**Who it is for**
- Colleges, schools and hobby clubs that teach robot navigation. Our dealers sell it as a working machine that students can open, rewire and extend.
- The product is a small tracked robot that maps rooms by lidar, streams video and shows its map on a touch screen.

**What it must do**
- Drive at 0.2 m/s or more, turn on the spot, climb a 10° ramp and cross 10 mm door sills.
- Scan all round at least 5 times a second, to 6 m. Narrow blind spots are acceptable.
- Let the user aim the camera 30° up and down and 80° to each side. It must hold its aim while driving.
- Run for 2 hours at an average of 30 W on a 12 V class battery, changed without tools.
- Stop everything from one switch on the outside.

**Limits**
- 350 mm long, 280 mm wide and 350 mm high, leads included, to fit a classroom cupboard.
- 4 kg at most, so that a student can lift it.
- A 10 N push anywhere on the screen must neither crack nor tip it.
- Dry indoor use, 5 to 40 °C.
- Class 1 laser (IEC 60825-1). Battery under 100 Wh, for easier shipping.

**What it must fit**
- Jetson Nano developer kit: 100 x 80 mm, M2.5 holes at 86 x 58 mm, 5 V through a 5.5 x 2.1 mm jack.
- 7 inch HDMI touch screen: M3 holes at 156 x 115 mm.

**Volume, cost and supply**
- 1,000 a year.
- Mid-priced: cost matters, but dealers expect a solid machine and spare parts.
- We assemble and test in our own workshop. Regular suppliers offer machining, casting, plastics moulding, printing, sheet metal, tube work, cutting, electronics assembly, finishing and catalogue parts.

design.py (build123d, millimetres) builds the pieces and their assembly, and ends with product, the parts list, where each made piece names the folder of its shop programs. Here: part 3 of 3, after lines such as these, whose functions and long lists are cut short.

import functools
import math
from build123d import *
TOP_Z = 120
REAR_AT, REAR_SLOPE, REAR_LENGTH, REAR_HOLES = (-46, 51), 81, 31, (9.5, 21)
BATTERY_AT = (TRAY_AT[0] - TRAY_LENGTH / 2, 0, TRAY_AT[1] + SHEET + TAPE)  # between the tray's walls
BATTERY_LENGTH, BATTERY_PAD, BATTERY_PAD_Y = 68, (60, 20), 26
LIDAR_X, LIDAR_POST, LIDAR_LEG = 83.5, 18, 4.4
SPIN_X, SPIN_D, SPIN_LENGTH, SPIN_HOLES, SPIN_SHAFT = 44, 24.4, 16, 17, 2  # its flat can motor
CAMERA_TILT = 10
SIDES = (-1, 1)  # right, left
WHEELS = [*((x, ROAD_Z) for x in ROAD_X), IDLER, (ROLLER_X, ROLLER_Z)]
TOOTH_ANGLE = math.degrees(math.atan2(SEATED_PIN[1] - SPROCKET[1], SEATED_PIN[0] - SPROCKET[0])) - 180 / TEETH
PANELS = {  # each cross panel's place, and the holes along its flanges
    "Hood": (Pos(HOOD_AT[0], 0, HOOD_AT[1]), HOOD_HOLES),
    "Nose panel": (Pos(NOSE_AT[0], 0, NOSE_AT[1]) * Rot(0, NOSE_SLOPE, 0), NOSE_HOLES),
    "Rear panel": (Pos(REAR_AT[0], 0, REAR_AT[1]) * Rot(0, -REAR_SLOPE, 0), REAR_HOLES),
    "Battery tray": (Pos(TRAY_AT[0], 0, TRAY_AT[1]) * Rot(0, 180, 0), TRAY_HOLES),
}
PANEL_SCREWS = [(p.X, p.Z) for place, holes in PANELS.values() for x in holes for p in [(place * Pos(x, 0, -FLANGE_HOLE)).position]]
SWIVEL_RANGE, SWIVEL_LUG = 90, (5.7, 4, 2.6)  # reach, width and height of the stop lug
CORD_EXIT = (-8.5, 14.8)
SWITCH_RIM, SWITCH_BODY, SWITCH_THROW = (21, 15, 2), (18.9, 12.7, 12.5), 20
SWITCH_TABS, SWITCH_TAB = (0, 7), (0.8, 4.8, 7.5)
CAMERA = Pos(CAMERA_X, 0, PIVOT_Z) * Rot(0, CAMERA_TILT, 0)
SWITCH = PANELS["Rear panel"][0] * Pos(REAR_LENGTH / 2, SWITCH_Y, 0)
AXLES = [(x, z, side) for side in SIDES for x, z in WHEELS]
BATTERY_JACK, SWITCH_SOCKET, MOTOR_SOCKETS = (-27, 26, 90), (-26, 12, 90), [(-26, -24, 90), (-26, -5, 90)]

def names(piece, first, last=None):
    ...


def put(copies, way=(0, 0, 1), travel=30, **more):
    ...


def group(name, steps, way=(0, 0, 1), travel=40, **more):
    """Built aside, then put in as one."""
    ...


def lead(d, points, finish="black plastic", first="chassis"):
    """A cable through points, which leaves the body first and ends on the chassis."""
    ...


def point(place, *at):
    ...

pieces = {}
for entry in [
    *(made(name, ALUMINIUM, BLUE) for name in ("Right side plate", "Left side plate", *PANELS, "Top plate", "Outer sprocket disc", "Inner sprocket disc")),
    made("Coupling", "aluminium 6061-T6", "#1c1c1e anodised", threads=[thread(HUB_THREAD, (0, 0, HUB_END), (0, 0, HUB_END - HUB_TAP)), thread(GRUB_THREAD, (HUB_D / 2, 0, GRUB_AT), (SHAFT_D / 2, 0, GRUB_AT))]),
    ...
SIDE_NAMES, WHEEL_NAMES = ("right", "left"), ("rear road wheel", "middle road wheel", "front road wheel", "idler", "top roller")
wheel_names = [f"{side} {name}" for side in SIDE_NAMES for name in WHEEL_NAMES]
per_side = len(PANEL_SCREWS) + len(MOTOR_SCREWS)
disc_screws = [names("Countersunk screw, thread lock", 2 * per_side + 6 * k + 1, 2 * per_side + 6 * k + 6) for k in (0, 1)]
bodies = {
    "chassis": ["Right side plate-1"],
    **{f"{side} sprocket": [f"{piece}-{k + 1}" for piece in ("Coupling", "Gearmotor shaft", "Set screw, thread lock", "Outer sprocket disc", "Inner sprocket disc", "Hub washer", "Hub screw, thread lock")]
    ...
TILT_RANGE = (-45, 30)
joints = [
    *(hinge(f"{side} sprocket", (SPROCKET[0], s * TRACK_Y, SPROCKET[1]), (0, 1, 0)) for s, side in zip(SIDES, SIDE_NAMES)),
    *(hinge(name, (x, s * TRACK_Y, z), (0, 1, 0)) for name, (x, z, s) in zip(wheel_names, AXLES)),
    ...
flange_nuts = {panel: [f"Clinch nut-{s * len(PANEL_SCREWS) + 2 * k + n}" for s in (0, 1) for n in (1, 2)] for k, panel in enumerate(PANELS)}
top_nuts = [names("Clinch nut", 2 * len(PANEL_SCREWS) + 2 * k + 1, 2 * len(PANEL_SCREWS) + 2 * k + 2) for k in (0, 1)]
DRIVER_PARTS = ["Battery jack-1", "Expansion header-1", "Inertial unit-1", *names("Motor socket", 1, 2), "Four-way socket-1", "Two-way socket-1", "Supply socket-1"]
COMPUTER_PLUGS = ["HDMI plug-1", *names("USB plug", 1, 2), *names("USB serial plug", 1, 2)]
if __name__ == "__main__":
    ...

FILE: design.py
    joins = [
        *([nut, f"{panel}-1", "press"] for panel, nuts in flange_nuts.items() for nut in nuts),
        *([nut, f"{side.title()} side plate-1", "press"] for side, nuts in zip(SIDE_NAMES, top_nuts) for nut in nuts),
        *([f"Wheel bearing outer ring-{k + 1}", f"Wheel-{k // 2 + 1}", "press"] for k in range(2 * len(AXLES))),
        *([pad, "Battery tray-1", "glue"] for pad in names("Battery pad", 1, 2)),
        ["Battery strap-1", "Battery tray-1", "tie"], ["Battery strap-1", "Battery-1", "tie"],
        ["Power switch-1", "Rear panel-1", "snap"],
        ["Camera tape-1", "Upper deck-1", "glue"], ["Camera tape-1", "Camera foot-1", "glue"],
        *([antenna, "Top plate-1", "glue"] for antenna in names("Film antenna", 1, 2)),
        ["Lidar bearing outer ring-1", "Lidar base-1", "press"], ["Lidar bearing inner ring-1", "Lidar rotor-1", "press"], ["Motor pulley-1", "Lidar motor shaft-1", "press"],
        ["Left camera shell-1", "Right camera shell-1", "glue"], ["Tilt friction washer-1", "Right camera shell-1", "glue"], ["Tilt friction washer-2", "Left camera shell-1", "glue"],
        ["Visor-1", "Left camera shell-1", "glue"], ["Visor-1", "Right camera shell-1", "glue"],
        *([part, "Driver board-1", "solder"] for part in DRIVER_PARTS),
        *([f"Computer {part}-1", "Computer board-1", "solder"] for part in ("ports", "jack", "header", "button header")),
        # Plugs are held by their contact springs and pull out by hand
        *([f"{kind} plug-{k}", f"{kind} socket-{k}", "press"] for kind, k in [("Motor", 1), ("Motor", 2), ("Four-way", 1), ("Two-way", 1), ("Supply", 1)]),
        *([plug, "Computer ports-1", "press"] for plug in COMPUTER_PLUGS),
        ["Barrel plug-1", "Computer jack-1", "press"], ["Battery plug-1", "Battery jack-1", "press"],
        ["Angled HDMI plug-1", "Screen HDMI socket-1", "press"], ["Angled USB plug-1", "Screen USB socket-1", "press"],
    ]

    BELOW, REAR, FRONT, RIGHT, LEFT = (0, 0, -1), (-1, 0, 0), (1, 0, 0), (0, -1, 0), (0, 1, 0)

    def side_steps(k):
        """One side plate with its motor."""
        out, inward = (RIGHT, LEFT) if k == 0 else (LEFT, RIGHT)
        return [put(f"{SIDE_NAMES[k].title()} side plate-1"), put(top_nuts[k], BELOW, 8), put([f"Gearmotor-{k + 1}", f"Gearmotor shaft-{k + 1}"], inward),
                put(names("Countersunk screw, thread lock", k * per_side + len(PANEL_SCREWS) + 1, (k + 1) * per_side), out)]

    def wheel_steps(k):
        out, inward = (RIGHT, LEFT) if k == 0 else (LEFT, RIGHT)
        steps = []
        for n in range(5 * k + 1, 5 * k + 6):
            rings = [[f"Wheel bearing {ring} ring-{m}" for ring in ("outer", "inner")] for m in (2 * n - 1, 2 * n)]
            steps += group(wheel_names[n - 1], [put(f"Wheel-{n}"), put(rings[0], inward, 12), put(f"Shim ring-{n}", out, 12), put(rings[1], out, 12),
                                                put(f"Axle screw-{n}", out, 45), put(f"Axle spacer-{n}", inward)], out)
        return steps + [put(names("Axle lock nut", 5 * k + 1, 5 * k + 5), inward, 12)]

    def panel_steps(panel):
        nuts = flange_nuts[panel]
        fittings = {"Rear panel": [put(["Power switch-1", "Power switch rocker-1"], point(Rot(0, -REAR_SLOPE, 0), 0, 0, 1))], "Battery tray": [put(names("Battery pad", 1, 2))]}
        return [put(f"{panel}-1"), put(nuts[:2], LEFT, 10), put(nuts[2:], RIGHT, 10), *fittings.get(panel, [])]

    def sprocket_steps(k):
        out, inward = (RIGHT, LEFT) if k == 0 else (LEFT, RIGHT)
        grub_way = (math.cos(math.radians(TOOTH_ANGLE)), 0, math.sin(math.radians(TOOTH_ANGLE)))
        discs = [put(f"Outer sprocket disc-{k + 1}"), put(names("Sprocket post", 3 * k + 1, 3 * k + 3), inward), put(disc_screws[k][:3], out),
                 put(f"Inner sprocket disc-{k + 1}", inward), put(disc_screws[k][3:], inward)]
        return [put(f"Coupling-{k + 1}", out), put(f"Set screw, thread lock-{k + 1}", grub_way, 8), *group(f"{SIDE_NAMES[k]} discs", discs, out),
                put(f"Hub washer-{k + 1}", out), put(f"Hub screw, thread lock-{k + 1}", out)]

    COMPUTER_PARTS = [f"Computer {part}-1" for part in ("board", "heat sink", "ports", "jack", "header", "button header")]
    SCREEN_PARTS = [*(f"Screen {part}-1" for part in ("board", "panel", "glass", "HDMI socket")), *names("Screen USB socket", 1, 2)]
    look = point(Rot(0, CAMERA_TILT, 0), 1, 0, 0)
    order = [
        *side_steps(0),
        *(step for panel in PANELS for step in group(panel, panel_steps(panel), LEFT)),
        put(names("Countersunk screw, thread lock", 1, len(PANEL_SCREWS)), RIGHT),
        *group("left side", side_steps(1), LEFT),
        put(names("Countersunk screw, thread lock", per_side + 1, per_side + len(PANEL_SCREWS)), LEFT),
        *wheel_steps(0), *wheel_steps(1),
        *sprocket_steps(0), *sprocket_steps(1), {"put": names("Track", 1, 2), "in_place": "wound"},  # laid round open, closed by a pin and tensioned by the top roller
        *group("top plate", [put("Top plate-1"), put(names("Deck standoff", 1, 4)), put(names("Plate screw, thread lock", 5, 8), BELOW), put(names("Board post", 1, 4)),
                             put(names("Post nut", 1, 4), BELOW), put(names("Film antenna", 1, 2))]),
        put(names("Plate screw, thread lock", 1, 4)), put(COMPUTER_PARTS, travel=50), put(names("Heat sink screw", 1, 4)), put(names("Board screw", 1, 4)),
        *group("lower deck", [
            put("Lower deck-1"), put(names("Driver post", 1, 4), BELOW), put(names("Driver post screw", 1, 4)),
            *group("driver board", [put("Driver board-1"), put(DRIVER_PARTS), put("Four-way plug-1", FRONT, 10)], BELOW),
            put(names("Nylon screw", 1, 4), BELOW), put(names("Lidar post", 1, 3)), put(names("Lidar foot screw", 1, 3), BELOW),
            put(["Lidar board-1", *names("Lidar board socket", 1, 2)]),
            *group("lidar base", [
                put("Lidar base-1"), put(["Lidar bearing outer ring-1", "Lidar bearing inner ring-1"]), put(["Lidar motor-1", "Lidar motor shaft-1"], BELOW),
                put(names("Lidar motor screw", 1, 2)), put("Motor pulley-1"), put("Lidar rotor-1"), {"put": ["Lidar belt-1"], "in_place": "wound"}, put("Belt cover-1")]),  # the belt is stretched on
            put([*names("Lidar front screw", 1, 2), "Lidar rear screw-1"]), put("Lidar ranging module-1"), put("Lidar cap-1"), put(names("Cap screw", 1, 3)),
            put([*names("Long post", 1, 2), *names("Short post", 3, 4)]), put(names("Deck screw", 5, 8), BELOW), put([*names("Short post", 1, 2), *names("Long post", 3, 4)])], travel=60),
        put(names("Deck screw", 1, 4)), put("Upper deck-1"), put(names("Deck screw", 9, 12)),
        put("Camera tape-1"),

        *group("camera", [
            put("Camera foot-1"), put("Camera fork-1"), put("Friction ring-1", BELOW), put("Swivel washer-1", BELOW), put("Swivel screw-1", BELOW),
            *group("camera head", [put("Left camera shell-1"), put(["Camera module-1", "Camera lens-1"], RIGHT), put("Camera cord stop-1", RIGHT), put("Right camera shell-1", RIGHT), put("Visor-1", look),
                                   put("Tilt friction washer-1", RIGHT, 5), put("Tilt friction washer-2", LEFT, 5)]),
            put("Tilt nut-1", LEFT, 5), put("Tilt screw-1", RIGHT)]),
        put(names("Screen spacer", 1, 4)), put(SCREEN_PARTS), put(names("Screen screw", 1, 4)), put(names("Screen nut", 1, 4), BELOW, 10),  # over the camera's lead, whose plug cannot pass under the screen
        put("Battery-1", path=[[0, 0, 6], [-90, 0, 0], [0, 0, -90]]), {"put": ["Battery strap-1"], "in_place": "tied"},  # through the open belly, where it is also changed
        put(["Angled HDMI plug-1", "Angled USB plug-1", "Supply plug-1"], RIGHT, 15),
        put([*COMPUTER_PLUGS, "Barrel plug-1"], LEFT, 15),
        put(["Battery plug-1", "Two-way plug-1", *names("Motor plug", 1, 2)], REAR, 15),
    ]

    # Supply. The battery (11.1 V, 12.6 V full, 8.4 Ah) plugs into the driver board, or into a charger; its 7.4 mm plug fits nothing else. Fuse 7 A, main transistors, then
    #   12 V rail, 1 A rated and 3 A at stall a motor, 7.6 A at most with the computer: one H-bridge for each track motor, by its six-core lead (2 motor, 2 encoder supply, 2 Hall signals),
    #     with a resettable fuse in series that holds 1.1 A and opens within seconds of a stall;
    #   5 V rail, 4 A, from the step-down converter: computer, by the supply lead and its 5.5 mm plug; both encoders (40 mA), through a resettable fuse; expansion header;
    #   3.3 V rail, 0.1 A: controller and inertial sensor.
    # The computer's USB ports feed and read the camera (0.2 A) and the screen (0.5 A). Two serial leads reach the lidar (5 V 0.3 A; its own board
    # drives its motor) and the controller, whose firmware must stop both motors when commands cease.
    # The rocker switch in the rear panel is also the stop: by its two-core lead it opens the main transistors, which cuts the drives and all rails.
    LAY = TOP_Z + 1.8
    cables = [
        lead(5.5, [(58.5, -94, 212), (57, -93, 180), (56, -88, 153), (56, -78, 134), (57, -60, 124), (58, -25, 123), (63, 5, 123), (82, 35, 123), (112, 58, 126),
                 (140, 72, 127), (164, 91, 132), (159, 114, 137), (130, 130, 140), (97, 131, 140), (79, 120, 140), (76, 104, 140.2)]),  # HDMI
        lead(3.5, [(-9.5, -93, 222.5), (-3, -91, 201), (15, -88, 181), (31, -84, 166), (46, -72, 150), (58, -50, 137), (67, -15, 130), (74, 12, 130), (88, 38, 130), (110, 53, 131.5),
                   (125, 62, 132), (133, 76, 133), (125, 90, 136), (104, 101, 141), (82, 115, 147), (62, 114, 148.7), (57, 101, 148.7)]),  # touch screen
        lead(3.2, [point(CAMERA, CORD_EXIT[0] + 7, 0, CORD_EXIT[1] + 7), point(CAMERA, CORD_EXIT[0] - 6, 0, CORD_EXIT[1] - 6), (91, 8, 249), (88, 20, 238), (76, 31, 235), (45, 48, 235), (28, 66, 235),
                   (22, 77, 224), (22, 84, 195), (27, 104, 170), (35, 114, 153), (39, 101, 148.7)], first="camera head"),  # camera
        *(lead(0.8, [(107 - 1.6 * k, -19 - 0.8 * k, 190.5), (107 - 1.9 * k, -22.5 - 0.5 * k, 190.5), (103.5 - 1.1 * k, -25.2, 190), (100, -27, 189)], f"{colour} plastic")
          for k, colour in enumerate(("green", "yellow", "red", "white"))),  # the cores of the lidar's lead, out of their sheath
        lead(3, [(100, -27, 189), (96, -31, 185), (89, -30, 176), (82, -26, 167), (72, -24, 152), (56, -20, 135), (47, -5, LAY), (47, 40, LAY), (47, 80, LAY), (49, 106, 124), (56, 114, 135), (57, 101, 140.2)]),  # lidar
        lead(3, [(11, -8, 153), (17, -4, 156), (12, 6, 161), (0, 13, 166), (-2, 18, 174), (12, 18, 176), (34, -5, 176), (52, -17, 176), (68, -24, 170), (70, -28, 158), (52, -28, 138), (38, -12, LAY),
                 (36, 10, LAY), (36, 80, LAY), (34, 106, 124), (38, 114, 135), (39, 101, 140.2)]),  # serial lead under the deck
        lead(3.2, [(-22, -48, 153.5), (-19, -57, 150), (-11, -63, 137), (-2, -65, 125), (14, -64, LAY), (25, -47, LAY), (25, -12, LAY), (32, 6, 128), (60, 18, 131), (84, 22, 131), (102, 34, 133), (114, 56, 137),
                   (122, 73, 141), (118, 85, 143), (107.5, 85.5, 143)]),  # 5 V supply
        lead(4, [(BATTERY_AT[0] - BATTERY_LENGTH / 2, 20, 55), (116, 24, 56), (80, 26, 66), (30, 26, 84), (-12, 26, 99), (-38, 26, 112), (-51, 26, 127), (-52.5, 26, 142)]),  # battery
        *(lead(1.3, [point(SWITCH, x, 0, -SWITCH_BODY[2] - SWITCH_TAB[2] + 1), point(SWITCH, x + 1, 2, -SWITCH_BODY[2] - SWITCH_TAB[2] - 4), (-18, -42, 76 + k * 1.5), (-21, -30, 83 + k * 1.5), (-27, -6, 88 + k * 1.5),
                     (-34 + k * 1.6, 8 - k * 1.5, 102), (-46, 13.2 - k * 2.5, 124), (-53, 13.2 - k * 2.5, 144), (-51, 13.2 - k * 2.5, 152), (-45, 13.2 - k * 2.5, 153)], "red plastic")
          for k, x in enumerate(SWITCH_TABS)),  # power switch
        *(lead(4, [(-10, s * 6, 61), (-15, s * 2.5, 68), (-19, y / 2, 88), (-32, y, 108), (-50, y, 128), (-57, y, 144), (-53, y, 152), (-45, y, 153)]) for s, (_, y, _) in zip(SIDES, MOTOR_SOCKETS)),  # track motors
        *(lead(1, [(LIDAR_X + SPIN_X - 8, y, 175.5), (114, y, 174), (110, y + 6, 179), (108, 22, 184), (106, 25, 188.5), (104.5, 20, 190.5)], finish) for y, finish in ((-4, "red plastic"), (4, "black plastic"))),  # lidar motor
        lead(1.1, [(115, 12, 120.3), (114, 2, 121), (111, -6, 122), (102, -9, 127), (92, -9, 135), (72, -5, 138), (60, 2, 138), (56, 10, 138)]),  # front antenna
        lead(1.1, [(8, -14, 120.3), (22, -14, 123), (28, -10, 133), (34, -5, 138), (42, 2, 138), (46, 10, 138)]),  # rear antenna
    ]

    def drive(distance, scans, seconds, camera=None):
        return {"move": {"roll": distance, "lidar head": 360 * scans, **(camera or {})}, "seconds": seconds}

    product = {
        "name": "Tracked lidar mapping robot",
        "yearly": 1000,
        "pieces": pieces,
        "bodies": bodies,
        "joins": joins,
        "joints": joints,
        "stops": [
            *({"joint": "camera swivel", "at": s * SWIVEL_RANGE, "between": ["Camera fork-1", "Camera foot-1"]} for s in SIDES),
            {"joint": "camera tilt", "at": TILT_RANGE[0], "between": ["Left camera shell-1", "Camera fork-1"]},
            {"joint": "camera tilt", "at": TILT_RANGE[1], "between": ["Left camera shell-1", "Camera foot-1"]},
        ],
        "couples": [
            *({"follows": name, "drive": f"{SIDE_NAMES[side]} sprocket", "between": [f"Wheel-{k + 1}", f"{disc} sprocket disc-{side + 1}"], "belt": f"Track-{side + 1}"}
              for k, name in enumerate(wheel_names) for side, disc in [(k // len(WHEELS), "Inner" if "roller" in name else "Outer")]),
            {"follows": "lidar motor", "drive": "lidar head", "between": ["Motor pulley-1", "Lidar rotor-1"], "belt": "Lidar belt-1"},
        ],
        "drives": [
            *({"joint": f"{side} sprocket", "by": [f"Gearmotor-{k}", f"Gearmotor shaft-{k}"], "rated": 0.15, "peak": 0.59, "speed": 600} for k, side in enumerate(SIDE_NAMES, 1)),
            {"joint": "lidar head", "by": ["Lidar motor-1", "Lidar motor shaft-1"], "rated": 0.004, "peak": 0.018, "speed": 3600},  # torques estimated from the motor's size and the belt's 5.9:1
        ],
        "rolls": {"along": [1, 0, 0], "wheels": [[f"{side} sprocket", f"Outer sprocket disc-{k}"] for k, side in enumerate(SIDE_NAMES, 1)]},
        "spec": {"size": [280, 242, 300], "grams": 3500, "volts": 12, "watts": 30, "run_hours": 2},
        "order": order,
        "cables": cables,
        "show": [
            drive(300, 3, 2.5),
            drive(300, 4, 0.8, {"camera swivel": 60, "camera tilt": -30}),
            drive(300, 5, 0.8, {"camera swivel": -45, "camera tilt": 15}),
            drive(0, 8, 2.5, {"camera swivel": 0, "camera tilt": 0}),
        ],
    }
